**Kick-off: bridge coordinate measuring machine**

Contract inspection firms need a bridge coordinate measuring machine for machined housings and castings. Theirs run two shifts with changing operators, so expect knocks while parts are loaded and many full-speed moves. We plan 200 machines a year.

**Measuring**
- Travel is 900 mm across, 1500 mm along and 800 mm up, at 300 mm/s and 1 m/s² on each axis.
- Length error is at most 5 µm plus 5 µm per metre at 20 °C, tested to ISO 10360-2. Rooms are held at 20 ± 1 °C.
- The customers' touch probes have an M8 mount and weigh up to 0.3 kg. They must reach the top and all sides of a part in one clamping.

**Parts**
- The table takes 1500 kg. Parts 950 mm wide and 700 mm high must pass through with the stylus pointing down.
- Fixtures bolt down with M8 screws. The table top is no higher than 800 mm, for loading.

**Site**
- The machine fits in 1.8 x 2.8 m, under a 3.5 m ceiling, and weighs no more than 2700 kg.
- Compressed air comes at 0.5 MPa through an 8 mm tube. Use no more than 150 normal litres a minute.
- The controller stands apart. It supplies 48 V for motors, 24 V for sensors and 12 V for a probe unit.

**Safety and upkeep**
- If air or power fails, nothing may drop onto the part or the operator.
- Cables and hoses stay out of the loading space.
- Normal adjustments must be possible on site.

We mill, turn, grind and lap, and have our own sheet-metal, welding and assembly shops. Around us are forges, foundries of every kind, plastics moulders and formers, extruders, stone and ceramic works, gear cutters, platers and electronics assemblers.

## Design

## What the numbers ask for

The error limit is about 10 µm over a metre, while the probe works up to a metre below the ram's lower guide. Small tilts therefore decide the layout. The load cases are a 1500 kg part, 1 m/s² with the carriage at the far end, a full-force stop from 300 mm/s, and loss of air or power.

## Which parts move, and on what

| Choice | Taken | Rejected, and why |
|---|---|---|
| Long axis | bridge moves | Moving table: 1500 mm of table over 1500 mm of travel sweeps 3000 mm; the site gives 2800 |
| Bearings | air pads | Ball rails: 3 µm of wobble on supports 544 mm apart becomes 6 µm at the beam, 1055 mm up |
| Guiding the bridge | one side only | Both sides: aluminium outgrows granite by 16 µm/m·K, so 20 µm per kelvin over the 1235 mm between legs, twice a pad's 10 µm film |
| Table | granite, 235 mm thick | Solid cast iron of equal stiffness weighs about 3.9 t |
| Ram weight | air cylinder | Counterweight: 7.5 kg more on the carriage. No balance: 73 N uses up the motor's 74 N |

## A dovetail that holds the bridge down

The granite's right edge carries a dovetail 96 mm wide with 16° undercut flanks. The drive leg's foot straddles it on two 86 mm pads on top and four 80 mm pads on the flanks. The two inner flank pads are sprung with 840 N each. The undercut turns this into 2 x 840 x sin 16° = 463 N of hold-down at each end of the foot.

The drive pulls on this side too. With the carriage at the far end, 1 m/s² gives about 78 N·m of yaw, or 150 N on flank pads 515 mm apart. At peak force it stays under 500 N, below the springs' 840 N. The other leg rides on one 70 mm pad and is free sideways.

## Beam, carriage and ram

The beam is a triangle on its side, nose forward. Three sprung pads on its back push with 3 x 420 = 1260 N and seat five fixed pads on the two 30° slopes, so one row of springs removes play both vertically and horizontally. Counting only the beam's back wall, 12 x 210 mm, a 37.5 kg carriage sags it less than 25 µm at mid-span. That sag repeats and can be mapped.

The ram is an 80 x 70 mm tube, 1240 mm long, between nine pads at two levels 253 mm apart. The belt pulls 86 mm off its axis, so 185 N of peak force puts 16 N·m, or 63 N, on pads sprung with 210 N. A 25 mm cylinder inside the ram hangs its weight from the tower: 484 mm² x 0.15 MPa = 73 N.

## Forces on each axis

All three drives share one layout: a 6:1 toothed-belt stage, a shaft in two 6002 bearings, and a 20-tooth pulley that moves the axis 100 mm a turn. At 300 mm/s the motor turns at 1080 rpm. Rated force is motor torque x 6 x 0.9 / 15.9 mm, and peak is 2.5 times that. Masses are estimates.

| Axis | Moves | Needs at 1 m/s² | Rated | Peak stop from 300 mm/s | Room before buffer |
|---|---|---|---|---|---|
| Along | 118 kg | 118 N | 150 N | 14 mm | 20 mm |
| Across | 37.5 kg | 38 N | 74 N | 9 mm | 12 mm |
| Up | 7.5 kg | 11 N with seal drag | 74 N | 2 mm | 8 mm |
| Probe tilt | 0.3 kg at 94 mm | 0.28 N·m | 0.6 N·m | – | – |

On the long axis the belt loads the shaft with about 750 N at peak, 45 mm above the mounting face. The nearer bearing then takes 750 x 82.5 / 36 = 1.7 kN, within its static rating of about 2.8 kN.

## Making 200 a year

| Pieces | Material | Process and what it asks |
|---|---|---|
| Foot, drive leg, saddle | aluminium A356 | sand-cast, stress relieved, milled; 1.5° draft on leg and saddle |
| Beam, ram | aluminium 6063-T6 | extruded with stock on the guide faces, milled, ground, hard-anodised, lapped |
| Support leg, ram guide, mast, side cover | aluminium 6063-T6 | extruded; constant section, cuts added later |
| Air pads | aluminium 6061-T6 | turned, drilled, engraved, hard-anodised, lapped |
| Structural plates, housings, manifolds | aluminium 6061-T6 | laser-cut, turned, milled or sawn |
| Shafts, pad screws | alloy steel 42CrMo4 | turned |
| Stand | steel S235, cones DC01 | sawn tube and spun cones, welded |
| Carriage, tower, foot and end covers | ABS | vacuum-formed, 3° draft; injection tools for a 1.2 m tower cover don't suit 200 a year |
| Hood, leg covers, skirt, beam tray | aluminium 5052-H32 | laser-cut, bent, coated |
| Table tray | steel DC01 | laser-cut, bent, coated |

We buy the granite, isolators, motors, belts, bearings, steel tape scales with 0.1 µm read heads, radio temperature sensors with their receiver, bellows, energy chains, air units, and an indexing head that swivels 360° and tilts 90° in 15° steps.

## Air and cables

Air is regulated to 0.4 MPa and filtered twice. One branch feeds the pads through a valve, the other the balance cylinder through its own regulator.

Cables and hoses start at a rear panel. They run through a chain under the side cover, up the back of the drive leg, through a second chain behind the beam, and in a hanging loop to the ram. The support leg's hose runs down inside it.

Four temperature sensors send by radio to a receiver in the controller's cabinet, which spares the chains more cables. Its aerial stands outside, since sheet metal would shut the radio out. One is stuck under the granite, one on the beam's left end plate and one on the ram's top end. The fourth is loose: the operator lays it on the part until the controller has read it, and takes it off before probing.

## Assembly and service

1. Level the granite on the welded stand; bond in the inserts and the scale, and stick a temperature sensor underneath.
2. Set the sprung pads on the bench. Slide the foot on from the rear and run in the fixed screws.
3. Fit the long axis's drive. Close the carriage round the beam, lay the beam on both legs, square and dowel it, and fit its drive.
4. Fit the tower with its drive, then the ram and its balance, then cables and covers.
5. Map the bridge's tilt with test weights at three places along the table.

Of the pad screws, only the fixed ones are turned on site, and they face outward. The support pad is reached through a covered notch in its leg. Jack screws tension the three long belts; the motors slide in slots to tension the short ones. The temperature sensors' cells run down and must be changed: the beam's is reached behind the left cap, the ram's behind the carriage cover and the tower's front cover.

## Check against the brief

| Target | Verdict |
|---|---|
| Travel 900 x 1500 x 800 mm | met; with the standard stylus down, the last 17 mm of Z lie below the table top |
| 300 mm/s, 1 m/s² | speed met: it takes 1080 rpm, and the slowest motor gives 150 W / 0.45 N·m = 333 rad/s, or 3180 rpm; acceleration to be tested, since masses are estimates |
| 5 µm + 5 µm/m | to be tested, empty and loaded: over 1.5 m, temperature and load leave 5.2 + 2.8 = 8.0 µm of the 12.5 µm allowed, as the weak spots show |
| Probe 0.3 kg, M8 | met: M8 thread in the head, whose tilt drive gives 0.6 N·m against 0.28 N·m |
| Top and all sides in one clamping | missed for the largest parts: met up to about 700 x 1300 mm, since a level stylus needs 96 mm beside each face; less than 79 mm above the table the stylus must be tilted. Question to the buyer, to be answered before release: is this part size enough? A 950 mm part needs 950 + 2 x 96 = 1142 mm of travel, and so a machine about 1.83 m wide on a 1.8 m site |
| 1500 kg | met with the part's weight near the table's middle: the rear isolator carries about 19 kN of its 25 kN |
| Part 950 x 700 mm | met: 1095 mm between legs, 783 mm under the stylus |
| M8 fixtures | met, 18 inserts |
| Table height 800 mm | met, 700 mm |
| 1.8 x 2.8 m, 3.5 m high | met: 1.59 x 2.46 m, 3.11 m |
| 2700 kg | met by estimate, 2350 kg |
| Supply 0.5 MPa, 8 mm tube | met: the filter regulator takes the 8 mm tube and needs only 0.4 MPa behind it |
| Air 150 l/min | to be tested; 24 jets of 0.3 mm pass at most 24 x 3.9 = 94 l/min |
| Controller's 48, 24 and 12 V | met: motors on 48 V; sensors, valve and brake on 24 V; probe head on 12 V |
| Nothing drops | met: the spring brake holds 0.5 x 6 / 0.0159 = 189 N against 77 N |
| Cables clear of parts | met: over the table they run inside the ram or above 1600 mm, and a 700 mm part ends at 1400 mm; at the sides they run inside the support leg and the covers |
| Adjustment on site | met: fixed pad screws, jack screws and motor slots are reached by taking off covers |
| Two shifts, many full-speed moves | not shown: the life of belts, bearings and chains must be worked out, for a number of moves a day to be asked of the buyer |
| Knocks while loading | not shown: what a swinging part does to legs and pads must be worked out before release |

Weak spots:
- The one-sided drive leaves a first mode of about 7 Hz, an estimate still to be tested. Probing must wait for the bridge to settle; how long is to be worked out and set in the controller.
- A full 1500 kg load bows the granite about 8 µm over its 1400 mm support span, so accuracy must also be tested loaded. The bow tilts the bridge by about 2 x 3 x 8 / 1.4 = 34 µm/m between the ends of its travel, or 28 µm at the top of a 700 mm part, 822 mm above the scale, where 12.5 µm are allowed. Uncorrected, loads from about 1500 x 12.5 / 28 = 670 kg up would break the limit. The controller therefore asks for the part's weight and place, and corrects the tilt from a map made on each machine with test weights at three places along the table. If the operator's figures and the map are each true to 5%, 28 x 0.1 = 2.8 µm are left.
- At 21 °C an aluminium part outgrows a steel scale by about 17 µm over 1.5 m, where 12.5 µm are allowed, so each scale and the part have a temperature sensor, from which the controller brings every length to 20 °C. Sensors true to 0.1 K leave 0.1 x 1.5 x (23 + 11.5) = 5.2 µm. This hangs on the operator, who must lay the loose sensor on the part and enter its material.
- The controller must not command peak force on both horizontal axes together, or a nose pad unloads. An emergency stop brakes both at once, so the amplifiers' braking forces must be limited to suit, and the stopping distances worked out again.
- The 86 mm pads are lapped 4 µm hollow, and each must be gauged.
- Probe angles come only in 15° steps.

A longer travel isn't in the model: it still has the one that limits the part size put to the buyer.

design.py (build123d, millimetres) builds the pieces and their assembly, and ends with product, the parts list, where each made piece names the folder of its shop programs. Part 1 of 5:

FILE: design.py
"""Moving-bridge coordinate measuring machine, 900 x 1500 x 800 mm, on air bearings.

x runs along the beam from the table's left edge, y along the table from its front face, z up from the floor.
In turn: sizes, sketch tools, the pieces, the build in its order, wiring, assembly and product.
"""
import math
from collections import defaultdict, namedtuple
from contextlib import contextmanager
from functools import cache

from build123d import *


X, Y, Z = Vector(1, 0, 0), Vector(0, 1, 0), Vector(0, 0, 1)


def sin(degrees):
    return math.sin(math.radians(degrees))


def cos(degrees):
    return math.cos(math.radians(degrees))


def tan(degrees):
    return math.tan(math.radians(degrees))


# ---------------------------------------------------------------- sizes

TRAVEL = {"Y": (-1078, 422), "X": (-455, 445), "Z": (-200, 600)}
OVERTRAVEL = {"Y": 20, "X": 12, "Z": 8}  # from limit switch to buffer; the motors stop the axes from 300 mm/s in 15, 10 and 3
RANGES = {axis: [low - OVERTRAVEL[axis], high + OVERTRAVEL[axis]] for axis, (low, high) in TRAVEL.items()}

# Granite, with the dovetail cut into its right edge
TABLE_Z, TABLE_L, TABLE_W, TABLE_T = 700, 2300, 1172, 235
RAIL_X, RAIL_Z, RAIL_W, RAIL_ANGLE = 1280, 668, 96, 16
GROOVE_X, SIDE_X, LEDGE_Z = 1184, 1304, 672
RAIL_H = (RAIL_X + RAIL_W / 2 - SIDE_X) / tan(RAIL_ANGLE)
INSERT_D, INSERT_L, INSERT_THREAD, INSERT_PITCH, INSERT_Y = 16, 40, 25, (300, 350), 260  # M8 x 1.25
INSERT_SINK = 1  # the inserts are bonded after lapping, and stay under the table's face
INSERTS = [(TABLE_W / 2 + i * INSERT_PITCH[0], INSERT_Y + k * INSERT_PITCH[1]) for i in (-1, 0, 1) for k in range(6)]

# Stand
STAND_X, STAND_Y, STAND_Z = (230, 652, 1074), (450, 1850), 80
TUBE, TUBE_WALL, TUBE_R, TUBE_OVER = 70, 4, 8, 110
PEDESTAL_R, PEDESTAL_H, PEDESTAL_ANGLE, PEDESTAL_T, PEDESTAL_BEND, VENT_D = 58, 290, 8, 4, 8, 20
DISC_D, DISC_T, CAP_D, CAP_T, BOSS_D, BOSS_H = 230, 10, 120, 15, 60, 16
ISOLATOR_D, ISOLATOR_H = 120, 35
ANTI_TIP_GAP, ANTI_TIP_HEAD = 3, 10  # the bolts stay clear of the granite as the full load sinks the isolators

# Air bearings. Heights count from the guide face; every wall that carries pads lies from WALL_IN to WALL_OUT
FILM, PAD_T, BALL_D, BALL_Z, WALL_IN, WALL_OUT = 0.01, 14, 8, 16, 16, 28
WALL = WALL_OUT - WALL_IN
# Radii of the ring groove and of the stem; thread of the plug in the gallery; depth of the grooves, and of the face's hollow, as lapped
Pad = namedtuple("Pad", "d ring stem plug groove hollow", defaults=[0])
PADS = {"Foot pad": Pad(86, 36, 28, 5, 0.14, 0.004), "Flank pad": Pad(80, 33, 20, 5, 0.14), "Leg pad": Pad(70, 25, 25, 5, 0.12),
        "Saddle pad": Pad(66, 27, 20, 4, 0.12), "Guide pad": Pad(56, 22, 20, 4, 0.12), "Ram pad": Pad(38, 15, 15, 4, 0.1)}
GALLERY_Z, FEED_D, PLUG_L = 5, 2, {4: 3, 5: 5}
PAD_THREAD, PAD_SCREW_END, PAD_KEY, PAD_KEY_DEPTH, PAD_KEY_PILOT = (12, 1), 37, 6, 6, 8
SEAT = BALL_D / 2 / sin(45)  # from the ball's centre to the point of its 90 degree seat
SPRING_BORE, SPRING_Z, SPRING_L = 8.1, 19.4, 5.4
# Twelve discs DIN 2093 A8: singly 7.2 long when free and 210 N as fitted, in pairs 6 and 420 N, in fours 5.4 and 840 N
STACKS = {"Disc springs": SPRING_L, "Paired disc springs": 5.1, "Nested disc springs": 4.95}
STEM_D, STEM_BORE, STEM_THREAD, STEM_WAY, STEM_Z, STEM_L, NOZZLE_D, HOSE_Z = 5, 2, 3, 5.6, 8, 23, 2, 40
MANIFOLD_W, MANIFOLD_H, PORT_PITCH = 25, 20, 12
FITTING_L = {4: 14, 6: 16}  # push-in fittings M5, by their hose

# Drive leg and its foot; y counts from the leg's middle
LEG_Y, LEG_W, LEG_D, LEG_WALL, LEG_FLANGE, LEG_FLAT = 1620, 157, 200, 7, 25, 98.5
FOOT_Y, CHEEK_Z, APRON_Z, APRON_L = (-460, 145), -80, -173, 240
FOOT_PADS_Y, FLANK_PADS_Y, FLANK_PAD_Z = (-415, 129), (-415, 100), -40
LEG_PINS, PIN_SLOT = (Vector(-52, 82), Vector(52, -82)), 2  # the leg's dowels: one in a hole of the foot, one in a slot that points at it
LEG_WINDOW, LEG_WINDOWS_Z = 60, (240, 640)  # no larger than the core's prints need, so that the box is stiff against twist
DECK_Z = RAIL_Z + WALL_OUT
CAST_DRAFT = 1.5
COVER_W, COVER_Y, COVER_R, COVER_Z, COVER_T = 190, (-110, 60, 180), 20, 703, 1.5  # y: front, seam, back
HUMP_L, HUMP_FRONT, HUMP_BACK, HUMP_R, HUMP_DRAFT = 367, (58, 22), (168, 8), 10, 3  # height of the sides, and of the arch on them
TOE_PANEL_W, TOE_PANEL_H, TOE_PANEL_ARCH, TOE_PANEL_PROUD, TOE_PANEL_R, TOE_PANEL_BLEND = 156, 56, 170, 7, 4, 2.5
SUPPORT_X, SUPPORT_Y, SUPPORT_W, SUPPORT_D, SUPPORT_WALL, SUPPORT_BACK = 45, 1615, 80, 140, 4, 10
SOLE_SHOULDER, SOLE_TOP, SOLE_SLOT, SOLE_POCKET = 19, 36, 70, 74  # shoulder and top: heights over the table; slot: width; pocket: diameter
ACCESS_W, ACCESS_H, ACCESS_LAP = 84, 150, 16
SUPPORT_Z = TABLE_Z + SOLE_SHOULDER

# Beam: a triangle of side 260 with cut corners; y and z count from its sharp front corner
BEAM_Y, BEAM_Z, BEAM_L, SLOPE = 1450, 1755, 1400, 30
BEAM_NOSE, BEAM_BACK, BEAM_TOP, BEAM_BOTTOM = 20, 225, 120, -100
BEAM_WALL, BEAM_BACK_WALL, BEAM_WEB, UPRIGHT_H, UPRIGHT_T, SEAT_R = 7, 12, 6, 80, 25, 10.5
HOOD_LIP, HOOD_OFF, HOOD_TOP, HOOD_BACK, HOOD_T = (-2, 53), 64, 175, 349, 1.5
END_PLATE_T, TRAY_T, X_TRAY_Y, X_TRAY_Z = 10, 2, (283, 347), -123
BEAM_CAP_X, BEAM_CAP_STEP = {"left": (35, -48), "right": (1393, 1533)}, {"left": 67, "right": 95}  # rim and end; end of the raised band
ABS_T, FORM_DRAFT, RIM_GAP = 3, 3, 0.3
BRUSHED_EDGE = 0.3  # edge break of the panels that hands reach and that are too large for the tumbler
CAP_GRIP, HUMP_GRIP, SHROUD_GRIP = ABS_T + 0.1, ABS_T + 0.4, ABS_T + 0.55  # under the screw heads, with paint and the wall's lean

# Carriage, tower and ram
SADDLE_X, SADDLE_W, SADDLE_NARROW, SADDLE_FRONT, SADDLE_NOSE = 640, 280, 168, -9, 8
BACK_PLATE_W, BACK_PAD_Z = 180, 8
SADDLE_TOP, SADDLE_BOTTOM, SADDLE_BACK = (125, 140), (-106, -120), BEAM_BACK + WALL_IN  # inside, outside
RAM_X, RAM_Y, RAM_Z, RAM_W, RAM_D, RAM_L, RAM_WALL = 588, 1378, 1073, 80, 70, 1240, 5
RAM_SCREWS = [(i * (RAM_W / 2 - 7), k * (RAM_D / 2 - 7)) for i in (-1, 1) for k in (-1, 1)]
RAM_PINS = [(i * (RAM_W / 2 - 3.5), i * (RAM_D / 2 - 13.5)) for i in (-1, 1)]
RAM_PLATE_T, RAM_HEAD_T, RAM_ARM, RAM_ARM_H = 8, 12, (55, 102), 52
RAM_VENT_D, RAM_VENT_AT = 6, (25, 19)  # through the ram head: the room under the balance piston breathes here
GUIDE_Z, RAM_PADS_Z = (1682, 1985), (1705, 1958)
MAST_X, MAST_W, MAST_D, MAST_L, MAST_WEB, MAST_FLANGE, MAST_BOSS = 635, 190, 80, 1045, 8, 5, (10, 14)
TOWER_BASE_T, DECK_T = 20, 10
MAST_Y, MAST_Z = BEAM_Y + SADDLE_FRONT, GUIDE_Z[1] + TOWER_BASE_T
TOWER_X, TOWER_Y, TOWER_W, TOWER_D, TOWER_R = 620, 1419, 256, 264, 40
TOWER_TOP, TOWER_FOOT = 3110, {"front": 1846, "rear": 1892}
TOWER_SEAM = 2.2  # between the two formed halves, so that each seats on the plates and not on the other
SHROUD_X, SHROUD_Y, SHROUD_W, SHROUD_D, SHROUD_R = 638, 1262, 336, 338, 14
SHROUD_FRONT, SHROUD_RIM = (-83, 112), (-148, 183)  # bottom and top, from the beam's nose
BARREL_D, BARREL_BORE, BARREL_L, BARREL_THREAD, WIRE_D, PISTON_Z, WIRE_L = 30, 25, 890, (26, 1), 3, 2045, 1005

# Probe head
HEAD_D, HEAD_TOP_H, PIVOT_DROP, KNUCKLE_D, KNUCKLE_W, NOSE_L = 66, 38, 86, 54, 26, 36
SHANK_D, PROBE_D, PROBE_L, STYLUS_L, TIP_D, TILT = 14, 13.2, 38, 20, 4, 15
HUB_CAP_D, HEAD_LAMP_D = 26, 6

# Guide housing along the table's right side
SIDE_ARC, SIDE_R, SIDE_Z, SIDE_EDGE, SIDE_WALL = (1173, 605), 250, (500, 705.5), 1380, 2.5
SIDE_SCREWS = [(1408.5, 666), (1404.5, 530)]
Y_TRAY_X, Y_TRAY_Z, SKIRT_T, PANEL_T = 1386, (344, 490), 1.5, 4
Y_TRAY_END, TRAY_SCREWS_Y, TRAY_SCREW_Z, TRAY_SLOT = TABLE_L - 1, range(150, TABLE_L, 500), Y_TRAY_Z[1] - 9, 6
BELLOWS_X, BELLOWS_H, BELLOWS_PLATE_T, BELLOWS_STANDOFF = (1174, 1384), 28, 3, 30
GUIDE_CAP_STEP, GUIDE_CAP_DEPTH = {"front": 42, "rear": 38}, {"front": 57, "rear": 93}
CHAIN_W, CHAIN_H, CHAIN_R, CHAIN_WALL, CHAIN_PITCH, CHAIN_TAB = 34, 28, 55, 1.5, 25, 30
CHAIN_RUNS = {"Y": (245, 555), "X": (255, 245)}  # straight lengths below and above
BRACKETS, BRACKET_L, BRACKET_T = {"Y": (24, 82), "X": (62, -45)}, 60, 3  # reach to the chain's middle, rise or drop of the flange

# Belt drives, alike on the three axes. z counts from the face that carries the drive
PLATE_T, PLATE_W, PLATE_TAIL, MOTOR_OFF, MOTOR_PILOT, MOTOR_PCD, SLIDE = 10, 60, 80, 75, 25, 40, 4
MOTORS, MOTOR_SHAFT = {"Large motor": (58, 130), "Small motor": (52, 100), "Brake motor": (60, 104)}, 6
Bearing = namedtuple("Bearing", "name bore d width race")  # race: over the inner ring
SHAFT_BEARING, IDLER_BEARING = Bearing("Shaft bearing", 15, 32, 9, 20.4), Bearing("Bearing", 10, 26, 8, 15.1)  # 6002-2Z and 6000-2Z
BEARING_Z, BEARING_GRIP = (-42, -6), 0.006  # on k5 and in M7
JOURNAL_D, COLLAR_D, SHAFT_THREAD = 12, 19, 12
KEY_W, KEY_L, KEY_Z, KEY_FLOOR, KEYWAY_TOP = 4, 28, 29, 3.5, 7.8  # DIN 6885 A
HOUSING_D, HOUSING_LIP, HOUSING_FLANGE, HOUSING_PCD, SPIGOT_H = 38, 28, 56, 47, 3
SPIGOT_END = SPIGOT_H - 0.3  # short of the floor of its recess: only the housing's flange seats on the plate
Teeth = namedtuple("Teeth", "count pitch line groove depth tip z")  # HTD; line: from the tips to the cords; tip: the radius that leads a tooth in
PINION, WHEEL = (Teeth(count, 3, 0.38, 2, 1.28, 0.3, (11, 21)) for count in (15, 90))  # the gaps are 0.15 wider than 3M, to take the cutter
PULLEY = Teeth(20, 5, 0.57, 3.25, 2.16, 0.48, (38, 52))
BELT_Z, BELT_W, BELT_T, SHORT_BELT_W, SHORT_BELT_T = 45, 12, 1.7, 9, 1.2
BELT_SPAN = {"Y": 2025, "X": 1400, "Z": 950}  # set by their note to 220 N a strand on Y, 110 N on X and Z
CLAMP_L, CLAMP_T, CLAMP_H, JAW_T = 72, 12, 34, 6
Stop = namedtuple("Stop", "length height screw buffer buffer_d buffer_l buffer_z stud")
STOP_W, STOP_KINDS = 36, {"Stop block": Stop(30, 36, 6, "Buffer", 25, 20, 23, 6), "Ram stop": Stop(20, 26, 5, "Ram buffer", 12, 15, 19, 4)}
SWITCH_L, SWITCH_GAP, FLAG_L, FLAG_W, FLAG_H = 30, 1, 40, 12, 6
READER_L, READER_W, READER_Z, SCALE_W = 36, 13.5, (2.4, 12.4), 8

# Axis board
BOARD_L, BOARD_W, BOARD_T, BOARD_STANDOFF = 70, 46, 1.6, 8
BOARD_HOLES = [(i * (BOARD_L / 2 - 4), k * (BOARD_W / 2 - 4)) for i in (-1, 1) for k in (-1, 1)]
BOARD_PLUGS = {"J1": (0, 16), "J2": (-11, -16), "J3": (8, -16), "J4": (20, -16)}  # trunk, read head, two limit switches
SCALE_NETS = ("A+", "A-", "B+", "B-", "REF+", "REF-", "SCREEN")
BOARD_NETS = {"J1": ("+24V", "GND", *SCALE_NETS, "LIM1", "LIM2", "PE"), "J2": ("+5V", "GND", *SCALE_NETS),
              "J3": ("+24V_SW", "LIM1", "GND"), "J4": ("+24V_SW", "LIM2", "GND")}
TIE_MOUNT, TIE_MOUNT_H, LUG_T, EARTH_Z = 20, 5, 0.8, 435
THERMO_L, THERMO_W, THERMO_H = 36, 26, 12  # temperature sensors

# On the table
SPHERE_D, POST_D, POST_H, POST_OFF, SPHERE_BASE_D, SPHERE_BASE_H, SPHERE_BOLT = 19, 24, 90, 12, 86, 16, -25
WORK_AT, WORK_BASE, WORK_BODY = (602, 642), (455, 204, 24), (505, 160, 68)

# Datums
TABLE = Pos(0, 0, TABLE_Z)
FOOT = Pos(RAIL_X, LEG_Y, RAIL_Z)
LEG = Pos(RAIL_X, LEG_Y, DECK_Z)
BEAM = Pos(0, BEAM_Y, BEAM_Z)
SADDLE = Pos(SADDLE_X, BEAM_Y, BEAM_Z)
RAM = Pos(RAM_X, RAM_Y, RAM_Z)
RAM_TOP = RAM * Pos(0, 0, RAM_L)
MAST = Pos(MAST_X, MAST_Y, MAST_Z)

# Fasteners
PITCH = {2: 0.4, 3: 0.5, 4: 0.7, 5: 0.8, 6: 1, 8: 1.25, 12: 1.75, 16: 2}
CLEARANCE = {3: 3.4, 4: 4.5, 5: 5.5, 6: 6.6, 8: 9}
CAP_HEAD = {3: (5.5, 2.5), 4: (7, 3), 5: (8.5, 4), 6: (10, 5), 8: (13, 6)}  # ISO 4762: diameter, key
BUTTON_HEAD = {3: (5.7, 1.65, 2), 4: (7.6, 2.2, 2.5), 5: (9.5, 2.75, 3), 6: (10.5, 3.3, 4)}  # ISO 7380: diameter, height, key
LENGTHS = (6, 8, 10, 12, 16, 20, 25, 30, 35, 40, 45, 50, 55)
CLINCH_NUTS = {"Clinch nut": (3, 4.2, 6.3, 1.5), "Earth nut": (5, 6.4, 8.7, 2)}  # thread, shank, body, height
STUD_L = 6  # of spacers and buffers
DOWELS = {"Dowel": (6, 20, 10), "Long dowel": (6, 35, 10), "Small dowel": (3, 10, 5)}  # ISO 2338: diameter, length, and how far it is pressed in
DOWEL_PLAY = 0.02  # in the piece that slips over it


# ---------------------------------------------------------------- sketch tools

# A hole of the build: its mouth and direction in the piece. kind: drill, flat (counterbore), ream, tap (through) or blind tap.
Bore = namedtuple("Bore", "at along d depth kind pitch")
BORES = defaultdict(list)
RUN_OUT = 3  # pitches of core hole under a blind thread
ON_FLOOR = (Align.CENTER, Align.CENTER, Align.MIN)
FRONT = Plane.XZ  # x across, z up; it looks toward -y


def frame(at, z, x=None):
    return Plane(origin=at, z_dir=z, x_dir=x).location


def outline(plane, corners, *windows):
    """A sketch through corners (u, v) or (u, v, radius), less windows given in the same way."""
    with BuildSketch(plane) as drawn:
        for ring in (corners, *windows):
            Polygon(*[c[:2] for c in ring], align=None, mode=Mode.ADD if ring is corners else Mode.SUBTRACT)
            for corner in (c for c in ring if len(c) > 2 and c[2]):
                fillet(drawn.vertices().sort_by_distance((*corner[:2], 0))[0], corner[2])
    return drawn.sketch


def rect(u0, u1, v0, v1, radius=0):
    return [(u0, v0, radius), (u1, v0, radius), (u1, v1, radius), (u0, v1, radius)]


def centred(width, height, radius=0):
    return rect(-width / 2, width / 2, -height / 2, height / 2, radius)


def mirrored(half):
    """Corners on the right, followed by their mirror images on the left."""
    return [*half, *[(-u, *rest) for u, *rest in reversed(half)]]


def inset(corners, by, closed=True):
    """The corners of an anticlockwise outline, moved inward; radii follow."""
    moved = []
    for k, corner in enumerate(corners):
        before, here, after = (Vector(*c[:2]) for c in (corners[k - 1], corner, corners[(k + 1) % len(corners)]))
        a, b = (here - before).normalized(), (after - here).normalized()
        if not closed:
            a, b = (b if k == 0 else a), (a if k == len(corners) - 1 else b)
        point = here + Z.cross(a + b) * (by / (1 + a.dot(b)))
        radius = corner[2] - math.copysign(by, a.cross(b).Z * by) if len(corner) > 2 and corner[2] else 0
        moved.append((point.X, point.Y, radius))
    return moved


Fold = namedtuple("Fold", "plane skin thickness radius")  # skin: the outer face of a bent sheet, anticlockwise


def folded(fold):
    """The section of a bent sheet."""
    outer = [fold.skin[0], *[(*c, fold.radius + fold.thickness) for c in fold.skin[1:-1]], fold.skin[-1]]
    return outline(fold.plane, outer + inset(outer, fold.thickness, closed=False)[::-1])


def break_edges(sheet, thickness):
    """Chamfers both sides of a sheet's cut rims."""
    def across(edge):
        return abs(edge.length - thickness) < 0.001
    rims = sheet.faces().filter_by(lambda face: any(map(across, face.edges())))
    chamfer([edge for edge in rims.edges() if not across(edge)], BRUSHED_EDGE)


def drawn_cup(plane, corners, depth, edge, wall=0, past=0):
    """The body of a vacuum-formed cup whose rim lies on plane, or, with wall, the room inside it. past: how far it runs on beyond the rim."""
    rim = inset(corners, wall)
    levels = [(h, inset([c[:2] for c in rim], h * tan(FORM_DRAFT))) for h in (-past, depth - wall)]
    with BuildPart() as cup:
        loft([outline(plane.offset(h), ring) for h, ring in levels], ruled=True)
        for k, corner in enumerate(rim):
            low, high = (plane.from_local_coords((*ring[k][:2], h)) for h, ring in levels)
            fillet(cup.edges().sort_by_distance((low + high) / 2)[0], corner[2])
        fillet(cup.faces().sort_by(Axis(plane.origin, plane.z_dir))[-1].edges(), edge - wall)
    return cup.part


def holes(piece):
    """Cuts the holes that the build's screws, pins and pads ask of this piece."""
    tools = []
    for hole in BORES[piece]:
        over = 0 if 1 in map(abs, hole.along) else 0.02  # a slanted hole breaks cleanly through its faces
        tools.append(Solid.make_cylinder(hole.d / 2, hole.depth + 2 * over, Plane(hole.at, z_dir=hole.along).offset(-over)))
        if hole.kind == "blind tap":
            floor = Vector(hole.at) + Vector(hole.along) * hole.depth
            tools.append(Solid.make_cylinder((hole.d - hole.pitch) / 2, RUN_OUT * hole.pitch, Plane(floor, z_dir=hole.along)))
    add(tools, mode=Mode.SUBTRACT)


def slope_z(y, off=0):
    """Height of the beam's upper slope at y, or of a plane that lies off it."""
    return y * tan(SLOPE) + off / cos(SLOPE)


def slope_y(z, off=0):
    return (abs(z) - off / cos(SLOPE)) / tan(SLOPE)


def flank_x(z, off=0):
    """Half the width of the dovetail at z, or of planes that lie off its flanks."""
    return RAIL_W / 2 + z * tan(RAIL_ANGLE) + off / cos(RAIL_ANGLE)


def tip_r(teeth):
    return round(teeth.count * teeth.pitch / math.tau - teeth.line, 2)


# ---------------------------------------------------------------- stand and table

CROSS_TUBE_L = STAND_X[2] - STAND_X[0] + 2 * TUBE_OVER
SPINE_L = STAND_Y[1] - STAND_Y[0] - TUBE
TUBE_SECTION = (centred(TUBE, TUBE, TUBE_R), inset(centred(TUBE, TUBE, TUBE_R), TUBE_WALL))


@cache
def make_cross_tube():
    with BuildPart() as tube:
        extrude(outline(Plane.YZ, *TUBE_SECTION), CROSS_TUBE_L / 2, both=True)
        holes("Cross tube")
    return tube.part


@cache
def make_spine_tube():
    with BuildPart() as tube:
        extrude(outline(Plane.YZ, *TUBE_SECTION), SPINE_L / 2, both=True)
        holes("Spine tube")
    return tube.part


PEDESTAL_INSIDE = [(VENT_D / 2, 0), (PEDESTAL_R, 0, PEDESTAL_BEND), (PEDESTAL_R + (PEDESTAL_H - PEDESTAL_T) * tan(PEDESTAL_ANGLE), PEDESTAL_H - PEDESTAL_T)]


@cache
def make_pedestal():
    """A spun cone, built mouth upward."""
    with BuildPart() as pedestal:
        revolve(outline(FRONT, PEDESTAL_INSIDE + inset(PEDESTAL_INSIDE, -PEDESTAL_T, closed=False)[::-1]))
    return pedestal.part


@cache
def make_pedestal_base():
    with BuildPart() as disc:
        Cylinder(DISC_D / 2, DISC_T, align=ON_FLOOR)
    return disc.part


@cache
def make_pedestal_cap():
    with BuildPart() as cap:
        Cylinder(CAP_D / 2, CAP_T, align=ON_FLOOR)
        holes("Pedestal cap")
    return cap.part


FOOT_BOSS = [(0, 0), (BOSS_D / 2 - 1, 0), (BOSS_D / 2, 1), (BOSS_D / 2, BOSS_H - 1), (BOSS_D / 2 - 1, BOSS_H), (0, BOSS_H)]


@cache
def make_foot_boss():
    with BuildPart() as boss:
        revolve(outline(FRONT, FOOT_BOSS))
        holes("Foot boss")
    return boss.part


def grooved(radius, starts, width, depth):
    """Corners of square grooves round a turned piece."""
    return [c for z in starts for c in ((radius, z), (radius - depth, z), (radius - depth, z + width), (radius, z + width))]


TABLE_INSERT = [(0, -INSERT_L), (INSERT_D / 2 - 1, -INSERT_L), (INSERT_D / 2, 1 - INSERT_L), *grooved(INSERT_D / 2, (-33, -23, -13), 4, 1),
                (INSERT_D / 2, -0.5), (INSERT_D / 2 - 0.5, 0), (0, 0)]


@cache
def make_table_insert():
    """The grooves key it into the epoxy."""
    with BuildPart() as insert:
        revolve(outline(FRONT, TABLE_INSERT))
        holes("Table insert")
    return insert.part


@cache
def make_table():
    ledge, top, neck = LEDGE_Z - TABLE_Z, RAIL_Z - TABLE_Z, SIDE_X - RAIL_X
    floor = top - RAIL_H
    section = [(0, 0, 3), (0, -TABLE_T, 3), (SIDE_X, -TABLE_T), (SIDE_X, floor), (RAIL_X + RAIL_W / 2, top, 1), (RAIL_X - RAIL_W / 2, top, 1),
               (RAIL_X - neck, floor, 2), (GROOVE_X, floor, 2), (GROOVE_X, ledge), (TABLE_W, ledge), (TABLE_W, 0, 2)]
    with BuildPart() as table:
        extrude(outline(FRONT, section), -TABLE_L)
        holes("Table")
    return table.part


@cache
def make_isolator():
    with BuildPart() as isolator:
        revolve(outline(FRONT, [(0, -CAP_T), (8, -CAP_T), (8, 0), (ISOLATOR_D / 2, 0), *grooved(ISOLATOR_D / 2, (4,), ISOLATOR_H - 8, 3),
                                (ISOLATOR_D / 2, ISOLATOR_H), (0, ISOLATOR_H)]))
    return isolator.part


@cache
def make_levelling_foot():
    with BuildPart() as foot:
        revolve(outline(FRONT, [(0, 0), (50, 0), (50, 6), (14, 16), (8, 16), (8, 80), (0, 80)]))
    return foot.part


@cache
def make_tube_plug():
    with BuildPart() as plug:
        extrude(outline(Plane.XY, TUBE_SECTION[0]), 4)
        extrude(outline(Plane.XY, TUBE_SECTION[1], inset(TUBE_SECTION[1], 2)), -16)
    return plug.part


# ---------------------------------------------------------------- air bearings

def pad_profile(name, stock=0):
    radius, face, point = PADS[name].d / 2, FILM - stock, BALL_Z - SEAT
    return [(0, face + PADS[name].hollow), (radius - 0.5, face), (radius, face + 0.5), (radius, PAD_T - 0.5), (radius - 0.5, PAD_T), (PAD_T - point, PAD_T), (0, point)]


def air_pad(name):
    """A jet in the middle of the lapped face feeds a ring groove through four spokes; the back has a cone for the ball.

    The grooves are fine 90 degree vees: they hold far less air than the film, so the pad doesn't hammer.
    The largest pad is lapped to a hollow cone, which its load bends flat.
    """
    ring, depth = PADS[name].ring, PADS[name].groove
    vee = [(-depth, FILM), (depth, FILM), (0, FILM + depth)]
    with BuildPart() as pad:
        revolve(outline(FRONT, pad_profile(name)))
        revolve(outline(FRONT, [(ring + u, v) for u, v in vee]), mode=Mode.SUBTRACT)
        for angle in (45, 135):
            extrude(outline(FRONT.rotated((0, 0, angle)), vee), ring, both=True, mode=Mode.SUBTRACT)
        holes(name)
    return pad.part


@cache
def make_foot_pad():
    return air_pad("Foot pad")


@cache
def make_flank_pad():
    return air_pad("Flank pad")


@cache
def make_leg_pad():
    return air_pad("Leg pad")


@cache
def make_saddle_pad():
    return air_pad("Saddle pad")


@cache
def make_guide_pad():
    return air_pad("Guide pad")


@cache
def make_ram_pad():
    return air_pad("Ram pad")


def pad_screw_shank(tip):
    radius = PAD_THREAD[0] / 2
    return [(radius - 0.7, tip), (radius, tip + 0.7), (radius, PAD_SCREW_END - 0.7), (radius - 0.7, PAD_SCREW_END), (0, PAD_SCREW_END)]


PAD_SOCKET = PAD_KEY + 0.1
PAD_SCREW = [(0, BALL_Z + SEAT), (SEAT - 2, BALL_Z + 2), *pad_screw_shank(BALL_Z + 2)]
PRELOAD_SCREW = [(0, SPRING_Z + SPRING_L), (SPRING_BORE / 2, SPRING_Z + SPRING_L), (SPRING_BORE / 2, BALL_Z - 1), *pad_screw_shank(BALL_Z - 1)]


def socket_screw(profile):
    with BuildPart() as screw:
        revolve(outline(FRONT, profile))
        with Locations((0, 0, PAD_SCREW_END)):
            Hole(PAD_KEY / 2, PAD_KEY_PILOT)
        extrude(Rot(0, 0, 30) * hexagon(PAD_SOCKET, PAD_SCREW_END), -PAD_KEY_DEPTH, mode=Mode.SUBTRACT)
    return screw.part


@cache
def make_pad_screw():
    return socket_screw(PAD_SCREW)


@cache
def make_preload_screw():
    return socket_screw(PRELOAD_SCREW)


@cache
def make_air_stem():
    """It feeds the pad through the wall, and keeps it from turning."""
    with BuildPart() as stem:
        Cylinder(STEM_D / 2, STEM_L, align=ON_FLOOR)
        Hole(STEM_BORE / 2)
        holes("Air stem")
    return stem.part


@cache
def make_ball():
    with BuildPart() as ball:
        Sphere(BALL_D / 2)
    return ball.part


@cache
def make_disc_springs(name):
    length = STACKS[name]
    step = length / 3
    rim = [c for k in (1, 2) for c in ((4, k * step - 0.05), (2.5, k * step), (4, k * step + 0.05))]
    with BuildPart() as stack:
        revolve(outline(FRONT, [(2.1, 0), (4, 0), *rim, (4, length), (2.1, length)]))
    return stack.part


@cache
def make_nozzle():
    with BuildPart() as nozzle:
        Cylinder(NOZZLE_D / 2, 3, align=ON_FLOOR)
        Hole(0.15)
    return nozzle.part


ELBOW_SEAT = STEM_Z + STEM_L - HOSE_Z
ELBOW_TIP = ELBOW_SEAT - 3


@cache
def make_elbow():
    """It swivels on its stud, which seals on the stem's end. Its origin is the corner; the hose comes from +x."""
    with BuildPart() as elbow:
        revolve(outline(FRONT, [(0, ELBOW_TIP), (STEM_THREAD / 2, ELBOW_TIP), (STEM_THREAD / 2, -5), (4, -5), (4, 4.5), (0, 4.5)]))
        extrude(hexagon(5.5, ELBOW_SEAT), -5 - ELBOW_SEAT)
        with Locations(Plane.YZ):
            Cylinder(3.7, FITTING_L[4], align=ON_FLOOR)
            Cylinder(1.2, FITTING_L[4], align=ON_FLOOR, mode=Mode.SUBTRACT)
        revolve(outline(FRONT, rect(0, 0.75, ELBOW_TIP, 2)), mode=Mode.SUBTRACT)
    return elbow.part


@cache
def make_fitting(hose, thread=5):
    radius, way = max(hose, thread - 1) / 2 + 2, min(hose, thread) / 3
    with BuildPart() as fitting:
        revolve(outline(FRONT, [(way, -4), (thread / 2, -4), (thread / 2, 0), (radius, 0), (radius, FITTING_L[hose]), (way, FITTING_L[hose])]))
    return fitting.part


@cache
def make_port_plug():
    with BuildPart() as plug:
        revolve(outline(FRONT, [(0, -4), (2.5, -4), (2.5, 0), (4, 0), (4, 3), (0, 3)]))
        extrude(hexagon(2.5, 3), -2, mode=Mode.SUBTRACT)
    return plug.part


def manifold_length(rows):
    return (rows + 2) * PORT_PITCH


def manifold(name, rows):
    with BuildPart() as bar:
        Box(manifold_length(rows), MANIFOLD_W, MANIFOLD_H, align=ON_FLOOR)
        holes(name)
    return bar.part


@cache
def make_manifold():
    return manifold("Manifold", 4)


@cache
def make_long_manifold():
    return manifold("Long manifold", 6)


# ---------------------------------------------------------------- bridge

FOOT_SECTION = mirrored([(flank_x(z, WALL_OUT), z) for z in (CHEEK_Z, WALL_OUT)])
FOOT_CHANNEL = mirrored([(flank_x(CHEEK_Z, WALL_IN), CHEEK_Z), (flank_x(WALL_IN, WALL_IN), WALL_IN, 5)])
APRON_X = (SIDE_X - RAIL_X + WALL_IN, SIDE_X - RAIL_X + WALL_OUT)
PIN_LINE, PIN_SLOT_W = (LEG_PINS[1] - LEG_PINS[0]).normalized(), DOWELS["Dowel"][0] + DOWEL_PLAY


@cache
def make_foot():
    """A channel that straddles the dovetail; its apron hangs beside the granite and takes the belt."""
    with BuildPart() as foot:
        extrude(outline(FRONT.offset(-FOOT_Y[1]), FOOT_SECTION), FOOT_Y[1] - FOOT_Y[0])
        extrude(outline(FRONT.offset(-FOOT_Y[1]), FOOT_CHANNEL), FOOT_Y[1] - FOOT_Y[0], mode=Mode.SUBTRACT)
        extrude(outline(FRONT, rect(*APRON_X, APRON_Z, CHEEK_Z)), APRON_L / 2, both=True)
        with BuildSketch(Plane(LEG_PINS[1] + Z * WALL_OUT, PIN_LINE, Z)):
            SlotCenterToCenter(PIN_SLOT, PIN_SLOT_W)
        extrude(amount=-WALL, mode=Mode.SUBTRACT)
        holes("Foot")
    return foot.part


LEG_H = BEAM_Z + BEAM_BOTTOM - DECK_Z
LEG_UPRIGHT = BEAM_Y + BEAM_BACK - LEG_Y
LEG_EDGE = LEG_D / 2 - LEG_W / 2 * tan(CAST_DRAFT)
LEG_SECTION = [(0, -LEG_D / 2), (LEG_W / 2, -LEG_EDGE, 12), (LEG_W / 2, LEG_EDGE, 12), (0, LEG_D / 2), (-LEG_W / 2, LEG_EDGE, 12), (-LEG_W / 2, -LEG_EDGE, 12)]
LEG_SEAT = [(-LEG_D, LEG_H), (LEG_UPRIGHT, LEG_H, SEAT_R), (LEG_UPRIGHT, LEG_H + UPRIGHT_H), (LEG_UPRIGHT + UPRIGHT_T, LEG_H + UPRIGHT_H),
            (LEG_UPRIGHT + UPRIGHT_T, LEG_H, SEAT_R), (LEG_D, LEG_H)]
LEG_MOUTHS = (rect(-45, 45, -65, 65, 15), rect(-45, 45, -70, -5, 15))  # through the lower and the upper flange
LEG_WINDOWS = [rect(-LEG_WINDOW / 2, LEG_WINDOW / 2, z, z + LEG_WINDOW, 20) for z in LEG_WINDOWS_Z]


@cache
def leg_room():
    with BuildPart() as room:
        extrude(outline(Plane.XY.offset(LEG_FLANGE), inset(LEG_SECTION, LEG_WALL)), LEG_H - 2 * LEG_FLANGE)
        fillet(room.edges().group_by(Axis.Z)[0] + room.edges().group_by(Axis.Z)[-1], 4)
        extrude(outline(Plane.XY.offset(LEG_FLANGE), LEG_MOUTHS[0]), -2 * LEG_FLANGE)
        extrude(outline(Plane.XY.offset(LEG_H - LEG_FLANGE), LEG_MOUTHS[1]), 2 * LEG_FLANGE)
        for window in LEG_WINDOWS:
            extrude(outline(Plane.YZ, window), LEG_W / 2 + 5, both=True)
    return room.part


@cache
def make_drive_leg():
    """A cored box; the beam lies on its top and is screwed to the upright."""
    with BuildPart() as leg:
        extrude(outline(Plane.XY, LEG_SECTION), LEG_H + UPRIGHT_H)
        extrude(outline(Plane.YZ, [(LEG_D, 0), (-LEG_D, 0), *LEG_SEAT]), LEG_W, both=True, mode=Mode.INTERSECT)
        split(bisect_by=FRONT.offset(-LEG_FLAT))
        add(leg_room(), mode=Mode.SUBTRACT)
        holes("Drive leg")
    return leg.part


SUPPORT_H = BEAM_Z + BEAM_BOTTOM - SUPPORT_Z
SUPPORT_ROOM = rect(SUPPORT_WALL - SUPPORT_W / 2, SUPPORT_W / 2 - SUPPORT_WALL, SUPPORT_WALL - SUPPORT_D / 2, SUPPORT_D / 2 - SUPPORT_BACK, 4)
SUPPORT_SECTION = (centred(SUPPORT_W, SUPPORT_D, 8), SUPPORT_ROOM)
SUPPORT_SEAT = [(BEAM_Y - SUPPORT_Y + y, BEAM_Z - SUPPORT_Z + z, r) for y, z, r in (
    (70, -slope_z(70, 1), 0), (slope_y(BEAM_BOTTOM, 1), BEAM_BOTTOM, SEAT_R), (BEAM_BACK, BEAM_BOTTOM, SEAT_R), (BEAM_BACK, 0, 0))]
ACCESS_NOTCH = rect(-ACCESS_W / 2, ACCESS_W / 2, -20, ACCESS_H, 12)
SOLE_SPIGOT = rect(SUPPORT_ROOM[0][0] + 2, SUPPORT_ROOM[2][0], SUPPORT_ROOM[0][1] + 1, SUPPORT_ROOM[2][1] - 1, 6)


@cache
def make_support_leg():
    """Key and spanner reach the pad's screw through the notch in its outer wall."""
    with BuildPart() as leg:
        extrude(outline(Plane.XY, *SUPPORT_SECTION), SUPPORT_H + UPRIGHT_H)
        extrude(outline(Plane.YZ, [*SUPPORT_SEAT, (SUPPORT_SEAT[0][0], SUPPORT_SEAT[-1][1])]), SUPPORT_W, both=True, mode=Mode.SUBTRACT)
        extrude(outline(Plane.YZ, ACCESS_NOTCH), -SUPPORT_W, mode=Mode.SUBTRACT)
        holes("Support leg")
    return leg.part


@cache
def make_sole():
    """The leg stands on its shoulder. The spigot is screwed to one wall, and clears the others by more than an extrusion strays."""
    with BuildPart() as sole:
        extrude(outline(Plane.XY.offset(SOLE_SHOULDER), SUPPORT_SECTION[0]), COVER_Z - SUPPORT_Z)
        extrude(outline(Plane.XY.offset(SOLE_SHOULDER), SOLE_SPIGOT), SOLE_TOP - SOLE_SHOULDER)
        extrude(outline(Plane.XY.offset(WALL_OUT), centred(SUPPORT_W, SOLE_SLOT)), SOLE_TOP, mode=Mode.SUBTRACT)
        Cylinder(SOLE_POCKET / 2, WALL_IN, align=ON_FLOOR, mode=Mode.SUBTRACT)
        holes("Sole")
    return sole.part


@cache
def make_access_cover():
    half = ACCESS_W / 2 + ACCESS_LAP
    with BuildPart() as cover:
        extrude(outline(Plane.XY, rect(-half, half, 0, ACCESS_H + ACCESS_LAP, 6)), COVER_T)
        holes("Access cover")
    return cover.part


def beam_section(stock=0):
    back = BEAM_BACK + stock
    outer = [(BEAM_NOSE, -slope_z(BEAM_NOSE, stock)), (slope_y(BEAM_BOTTOM, stock), BEAM_BOTTOM), (BEAM_BACK - 10, BEAM_BOTTOM), (back, BEAM_BOTTOM + 10 + stock),
             (back, BEAM_TOP), (slope_y(BEAM_TOP, stock), BEAM_TOP), (BEAM_NOSE, slope_z(BEAM_NOSE, stock))]
    front, rear = BEAM_NOSE + 26, BEAM_BACK - BEAM_BACK_WALL
    cells = [[(front, side * BEAM_WEB / 2, 4), (rear, side * BEAM_WEB / 2, 2), (rear, side * high, 5), (slope_y(high, -BEAM_WALL), side * high, 5),
              (front, side * slope_z(front, -BEAM_WALL), 4)] for side, high in ((1, BEAM_TOP - 24), (-1, -BEAM_BOTTOM - 18))]
    return [outer, *cells]


@cache
def make_beam():
    with BuildPart() as beam:
        extrude(outline(Plane.YZ, *beam_section()), BEAM_L)
        holes("Beam")
    return beam.part


HOSE_WAY, LEAD_WAY = (170, -40), (310, -42)  # into the beam's lower cell; from the tray into the cap


@cache
def make_beam_end_plate():
    """It carries hood and cap, and shuts the X drive in: only the drive's plate and wheel, the belt and two leads pass."""
    under, top, back, bottom, nose, lip = HOOD_OFF - HOOD_T, HOOD_TOP - HOOD_T, HOOD_BACK - 4, X_TRAY_Z + 2, BEAM_NOSE + 2, HOOD_LIP[0] + 4
    corners = [(nose, -slope_z(nose), 5), (slope_y(bottom), bottom, 5), (back, bottom, 5), (back, top, 5), (slope_y(top, under), top, 10),
               (lip, slope_z(lip, under), 5), (lip, HOOD_LIP[1], 5), (nose, HOOD_LIP[1], 5)]
    belt_y = BEAM_BACK + BELT_Z
    windows = [rect(BEAM_BACK - 2, BEAM_BACK + 26, X_BELT_Z - 34, X_BELT_Z + 36, 2),
               *[rect(belt_y - 8, belt_y + 8, X_BELT_Z + strand - 6, X_BELT_Z + strand + 6, 2) for strand in (-16, 16)]]
    with BuildPart() as plate:
        extrude(outline(Plane.XY, corners, *windows), END_PLATE_T)
        with Locations(HOSE_WAY):
            Hole(20)
        with Locations(LEAD_WAY):
            Hole(13)
        holes("Beam end plate")
    return plate.part


# ---------------------------------------------------------------- carriage, tower and ram

def saddle_vee(front, off, bottom, top, back=SADDLE_BACK, radius=0):
    """A V that lies off the beam's slopes and ends in two drafted flats."""
    def knee(z):
        y = (abs(z) - SADDLE_BACK * tan(CAST_DRAFT) - slope_z(0, off)) / (tan(SLOPE) - tan(CAST_DRAFT))
        return y, math.copysign(slope_z(y, off), z), radius
    more = (back - SADDLE_BACK) * tan(CAST_DRAFT)
    return [(front, slope_z(front, off), radius), (front, -slope_z(front, off), radius), knee(bottom), (back, bottom - more), (back, top + more), knee(top)]


@cache
def saddle_plan():
    """Wide above, and narrow below, where it passes between the legs."""
    tee = mirrored([(SADDLE_NARROW / 2, -150), (SADDLE_NARROW / 2, -22), (SADDLE_W / 2, -22), (SADDLE_W / 2, 170)])
    with BuildPart() as plan:
        loft([outline(FRONT.offset(-y), inset(tee, (SADDLE_BACK - y) * tan(CAST_DRAFT))) for y in (SADDLE_FRONT - 10, SADDLE_BACK + 10)], ruled=True)
    return plan.part


@cache
def make_saddle():
    with BuildPart() as saddle:
        extrude(outline(Plane.YZ, saddle_vee(SADDLE_FRONT, WALL_OUT, SADDLE_BOTTOM[1], SADDLE_TOP[1])), SADDLE_W, both=True)
        extrude(outline(Plane.YZ, saddle_vee(SADDLE_NOSE, WALL_IN, SADDLE_BOTTOM[0], SADDLE_TOP[0], SADDLE_BACK + 5, 4)), SADDLE_W, both=True, mode=Mode.SUBTRACT)
        add(saddle_plan(), mode=Mode.INTERSECT)
        holes("Saddle")
    return saddle.part


@cache
def make_back_plate():
    with BuildPart() as plate:
        extrude(outline(FRONT, rect(-BACK_PLATE_W / 2, BACK_PLATE_W / 2, SADDLE_BOTTOM[1], SADDLE_TOP[1], 6)), -WALL)
        holes("Back plate")
    return plate.part


GUIDE_SECTION = (centred(RAM_W + 2 * WALL_OUT, RAM_D + 2 * WALL_OUT, 6), centred(RAM_W + 2 * WALL_IN, RAM_D + 2 * WALL_IN, 8))


@cache
def make_ram_guide():
    with BuildPart() as guide:
        extrude(outline(Plane.XY, *GUIDE_SECTION), GUIDE_Z[1] - GUIDE_Z[0])
        holes("Ram guide")
    return guide.part


TOWER_PLATE = centred(TOWER_W - 26, TOWER_D - 2 * ABS_T, TOWER_R)
RAM_IN_TOWER = (RAM_X - TOWER_X, RAM_Y - TOWER_Y)
TOWER_CABLE_WAY = (68, 92)


@cache
def make_tower_base():
    with BuildPart() as plate:
        extrude(outline(Plane.XY, TOWER_PLATE, rect(50, 95, -100, 5, 10), rect(-55, 30, 70, 110, 10)), TOWER_BASE_T)
        with BuildSketch():
            with Locations(RAM_IN_TOWER):
                RectangleRounded(RAM_W + 12, RAM_D + 12, 6)
            with Locations(TOWER_CABLE_WAY):
                Circle(18)
        extrude(amount=TOWER_BASE_T, mode=Mode.SUBTRACT)
        holes("Tower base")
    return plate.part


@cache
def make_tower_top():
    with BuildPart() as plate:
        extrude(outline(Plane.XY, TOWER_PLATE, rect(0, 90, -100, 5, 10), rect(-55, 80, 70, 110, 10)), DECK_T)
        holes("Tower top")
    return plate.part


MAST_SECTION = mirrored([(MAST_W / 2 - inward, y, radius) for inward, y, radius in (  # a channel with a screw boss at the root and the tip of each flange
    (0, 0, 1), (0, MAST_D, 1), (MAST_BOSS[0], MAST_D, 1), (MAST_BOSS[0], MAST_D - MAST_BOSS[1], 1), (MAST_FLANGE, MAST_D - MAST_BOSS[1], 2),
    (MAST_FLANGE, MAST_BOSS[1], 2), (*MAST_BOSS, 1), (MAST_BOSS[0], MAST_WEB, 1))])
Z_DRIVE = (55, 47)  # the drive shaft on the mast
MAST_WINDOWS = [rect(Z_DRIVE[0] - MOTOR_OFF - 34, Z_DRIVE[0] + 28.5, Z_DRIVE[1] - 32, Z_DRIVE[1] + 32, 12), *[rect(-50, 20, z, z + 140, 20) for z in range(200, 800, 170)]]


@cache
def make_mast():
    with BuildPart() as mast:
        extrude(outline(Plane.XY, MAST_SECTION), MAST_L)
        for window in MAST_WINDOWS:
            extrude(outline(FRONT, window), -MAST_WEB, mode=Mode.SUBTRACT)
        holes("Mast")
    return mast.part


def ram_section(stock=0):
    """A tube whose corners are filled for the end screws."""
    u, v, corner = RAM_W / 2 - RAM_WALL, RAM_D / 2 - RAM_WALL, 11
    return [centred(RAM_W + 2 * stock, RAM_D + 2 * stock), mirrored([(u - corner, -v, 3), (u, corner - v, 3), (u, v - corner, 3), (u - corner, v, 3)])]


@cache
def make_ram():
    with BuildPart() as ram:
        extrude(outline(Plane.XY, *ram_section()), RAM_L)
        holes("Ram")
    return ram.part


@cache
def make_ram_plate():
    with BuildPart() as plate:
        extrude(outline(Plane.XY, centred(RAM_W - 1, RAM_D - 1, 3)), -RAM_PLATE_T)
        holes("Ram plate")
    return plate.part


@cache
def make_ram_head():
    """It closes the ram's top; the upright arm takes the belt clamp. Its lower and upper edge trip the switches."""
    u, v = RAM_W / 2, RAM_D / 2
    with BuildPart() as head:
        extrude(outline(Plane.XY, [(-u, -v, 3), (u, -v, 3), (u + 26, v, 7), (RAM_ARM[1], v), (RAM_ARM[1], v + WALL), (-u, v + WALL, 3)]), RAM_HEAD_T)
        extrude(outline(Plane.XY, rect(*RAM_ARM, v, v + WALL)), RAM_ARM_H)
        holes("Ram head")
    return head.part


BARREL_LEAD = (1, 3)  # leads the seal's lip in
BARREL = [(BARREL_BORE / 2, 0), (BARREL_BORE / 2, BARREL_LEAD[1] - BARREL_L), (BARREL_BORE / 2 + BARREL_LEAD[0], -BARREL_L), (BARREL_D / 2, -BARREL_L), (BARREL_D / 2, 0)]


@cache
def make_barrel():
    with BuildPart() as barrel:
        revolve(outline(FRONT, BARREL))
        holes("Barrel")
    return barrel.part


SLEEVE_H, SLEEVE_FLANGE, SLEEVE_D, SLEEVE_PCD, SLEEVE_PORT_Z, PORT_FACE = 50, 6, 24, 39, 23, (11, 1.5)
SLEEVE_THREAD, AIR_WAY_TOP, WIRE_WAY = (-RAM_HEAD_T - 13, -RAM_HEAD_T - 3), SLEEVE_PORT_Z + 3, 3.5
GLAND_THREAD, GLAND_CORE, GLAND_FLOOR, GLAND_SCREW, GLAND_HEAD, SLOT_W, SLOT_DEPTH = (10, 1), 9, 35, (-10.5, -3), (14, 4), 2, 2
# Only a thin PTFE lip rubs in the balance, with about 3 N, and the air presses it on. The wire is sealed by its narrow gap, which passes 1 litre a minute.
PISTON_R, PISTON_L, GLAND_BORE = BARREL_BORE / 2 - 0.2, 30, WIRE_D + 0.05
SEAL_R, SEAL_Z, SEAL_H, SEAL_HEEL, SEAL_LIP, SEAL_SPREAD = 9, 25.6, 4, 1.4, 0.4, 0.15  # spread: of each free lip past its seat
SLEEVE = [(3, SLEEVE_THREAD[0]), (12.2, SLEEVE_THREAD[0]), (13, SLEEVE_THREAD[0] + 0.8), (13, SLEEVE_THREAD[1]), (12, SLEEVE_THREAD[1]), (12, -RAM_HEAD_T),
          (BARREL_D / 2, -RAM_HEAD_T), (BARREL_D / 2, 0), (24, 0), (24, SLEEVE_FLANGE), (SLEEVE_D / 2, SLEEVE_FLANGE), (SLEEVE_D / 2, SLEEVE_H - 1),
          (SLEEVE_D / 2 - 1, SLEEVE_H), (GLAND_CORE / 2, SLEEVE_H), (GLAND_CORE / 2, GLAND_FLOOR), (WIRE_WAY / 2, GLAND_FLOOR),
          (WIRE_WAY / 2, AIR_WAY_TOP), (3, AIR_WAY_TOP)]
WIRE_GUIDE = [(GLAND_BORE / 2, GLAND_SCREW[0]), (4.2, GLAND_SCREW[0]), (5, GLAND_SCREW[0] + 0.8), (5, GLAND_SCREW[1]), (4.2, GLAND_SCREW[1]), (4.2, 0), (GLAND_HEAD[0] / 2, 0),
              (GLAND_HEAD[0] / 2, GLAND_HEAD[1] - 0.5), (GLAND_HEAD[0] / 2 - 0.5, GLAND_HEAD[1]), (GLAND_BORE / 2, GLAND_HEAD[1])]
PISTON = [(0, 0), (PISTON_R - 1, 0), (PISTON_R, 1), (PISTON_R, SEAL_Z), (SEAL_R, SEAL_Z), (SEAL_R, PISTON_L - 0.3), (SEAL_R - 0.3, PISTON_L), (0, PISTON_L)]
LIP_R = BARREL_BORE / 2 + SEAL_SPREAD
PISTON_SEAL = [(SEAL_R, 0), (PISTON_R, 0), (PISTON_R, SEAL_HEEL), (LIP_R, SEAL_H), (LIP_R - SEAL_LIP, SEAL_H), (PISTON_R - SEAL_LIP, SEAL_HEEL),
               (SEAL_R + SEAL_LIP, SEAL_HEEL), (SEAL_R - SEAL_SPREAD + SEAL_LIP, SEAL_H), (SEAL_R - SEAL_SPREAD, SEAL_H), (SEAL_R, SEAL_HEEL)]


@cache
def make_barrel_sleeve():
    with BuildPart() as sleeve:
        revolve(outline(FRONT, SLEEVE))
        holes("Barrel sleeve")
    return sleeve.part


@cache
def make_wire_guide():
    with BuildPart() as guide:
        revolve(outline(FRONT, WIRE_GUIDE))
        extrude(outline(Plane.XY.offset(GLAND_HEAD[1]), centred(GLAND_HEAD[0], SLOT_W)), -SLOT_DEPTH, mode=Mode.SUBTRACT)
    return guide.part


@cache
def make_piston_seal():
    with BuildPart() as seal:
        revolve(outline(FRONT, PISTON_SEAL))
    return seal.part


@cache
def make_piston():
    with BuildPart() as piston:
        revolve(outline(FRONT, PISTON))
        holes("Piston")
    return piston.part


WIRE_THREADS = (16, 30)  # lengths at the piston and at the top


@cache
def make_balance_wire():
    with BuildPart() as wire:
        Cylinder(WIRE_D / 2, WIRE_L, align=ON_FLOOR)
    return wire.part

# ---------------------------------------------------------------- belt drives

def ring_of(count, diameter, start=0):
    return [(diameter / 2 * cos(start + 360 * k / count), diameter / 2 * sin(start + 360 * k / count)) for k in range(count)]


MOTOR_SCREWS = ring_of(4, MOTOR_PCD, 45)
SLOT_SINK, SLOT_HEAD, PILOT_SLOT = 4.5, 8, MOTOR_PILOT + 0.2


def drive_plate(name, side):
    """The motor slides in slots to tension the short belt. side: where it lies, across the axis belt."""
    half = PLATE_W / 2
    corners = [(half, -half, 6), (half, MOTOR_OFF + half, 6), (-half, MOTOR_OFF + half, 6), (-half, half, 12), (-PLATE_TAIL, half, 6), (-PLATE_TAIL, -half, 6)]
    with BuildPart() as plate:
        extrude(outline(Plane.XY, corners), PLATE_T)
        with BuildSketch(), Locations((0, MOTOR_OFF)):
            SlotCenterToCenter(SLIDE, PILOT_SLOT, rotation=90)
            with Locations(*MOTOR_SCREWS):
                SlotCenterToCenter(SLIDE, CLEARANCE[4], rotation=90)
        extrude(amount=PLATE_T, mode=Mode.SUBTRACT)
        with BuildSketch(Plane.XY.offset(PLATE_T)), Locations((0, MOTOR_OFF)), Locations(*MOTOR_SCREWS):
            SlotCenterToCenter(SLIDE, SLOT_HEAD, rotation=90)
        extrude(amount=-SLOT_SINK, mode=Mode.SUBTRACT)
        if side < 0:
            mirror(about=Plane.XZ, mode=Mode.REPLACE)
        holes(name)
    return plate.part


@cache
def make_drive_plate():
    return drive_plate("Drive plate", 1)


@cache
def make_tower_drive_plate():
    return drive_plate("Tower drive plate", -1)


FLANGE_T, HOUSING_SEAT, SHAFT_SEAT = 6, (SHAFT_BEARING.d - BEARING_GRIP) / 2, (SHAFT_BEARING.bore + BEARING_GRIP) / 2
BEARING_HOUSING = [(HOUSING_LIP / 2, BEARING_Z[0] - 3), (HOUSING_D / 2 - 1, BEARING_Z[0] - 3), (HOUSING_D / 2, BEARING_Z[0] - 2), (HOUSING_D / 2, -FLANGE_T),
                   (HOUSING_FLANGE / 2, -FLANGE_T), (HOUSING_FLANGE / 2, 0), (HOUSING_D / 2 - 0.03, 0), (HOUSING_D / 2 - 0.03, SPIGOT_END - 0.5),
                   (HOUSING_D / 2 - 0.53, SPIGOT_END), (SHAFT_BEARING.d / 2 + 0.4, SPIGOT_END), (HOUSING_SEAT, SPIGOT_END - 0.4), (HOUSING_SEAT, BEARING_Z[0]),
                   (HOUSING_LIP / 2, BEARING_Z[0])]
# Two spacers of one length: the nut clamps the inner rings on the inner one, and no load passes through the balls.
BEARING_SPACER, INNER_SPACER = ([c[:2] for c in rect(inside / 2, outside / 2, BEARING_Z[0] + SHAFT_BEARING.width, BEARING_Z[1])]
                                for inside, outside in ((HOUSING_LIP, SHAFT_BEARING.d - 0.1), (SHAFT_BEARING.bore + 0.1, COLLAR_D)))
SHAFT_R, SHAFT_END, SHAFT_RELIEF, SHAFT_TIP = JOURNAL_D / 2, BEARING_Z[0] - 18, (BEARING_Z[0] - 2, BEARING_Z[0] + 1), PULLEY.z[1] - 0.5
DRIVE_SHAFT = [(0, SHAFT_END), (4.8, SHAFT_END), (SHAFT_THREAD / 2, SHAFT_END + 1.2), (SHAFT_THREAD / 2, SHAFT_RELIEF[0]), *[(4.8, z) for z in SHAFT_RELIEF],
               (SHAFT_BEARING.bore / 2 - 0.3, SHAFT_RELIEF[1]), (SHAFT_SEAT, SHAFT_RELIEF[1] + 0.3), (SHAFT_SEAT, SPIGOT_H, 0.3), (COLLAR_D / 2, SPIGOT_H),
               (COLLAR_D / 2, WHEEL.z[0]), (SHAFT_R - 0.015, WHEEL.z[0], 0.4), (SHAFT_R - 0.015, SHAFT_TIP - 0.5), (SHAFT_R - 0.515, SHAFT_TIP), (0, SHAFT_TIP)]
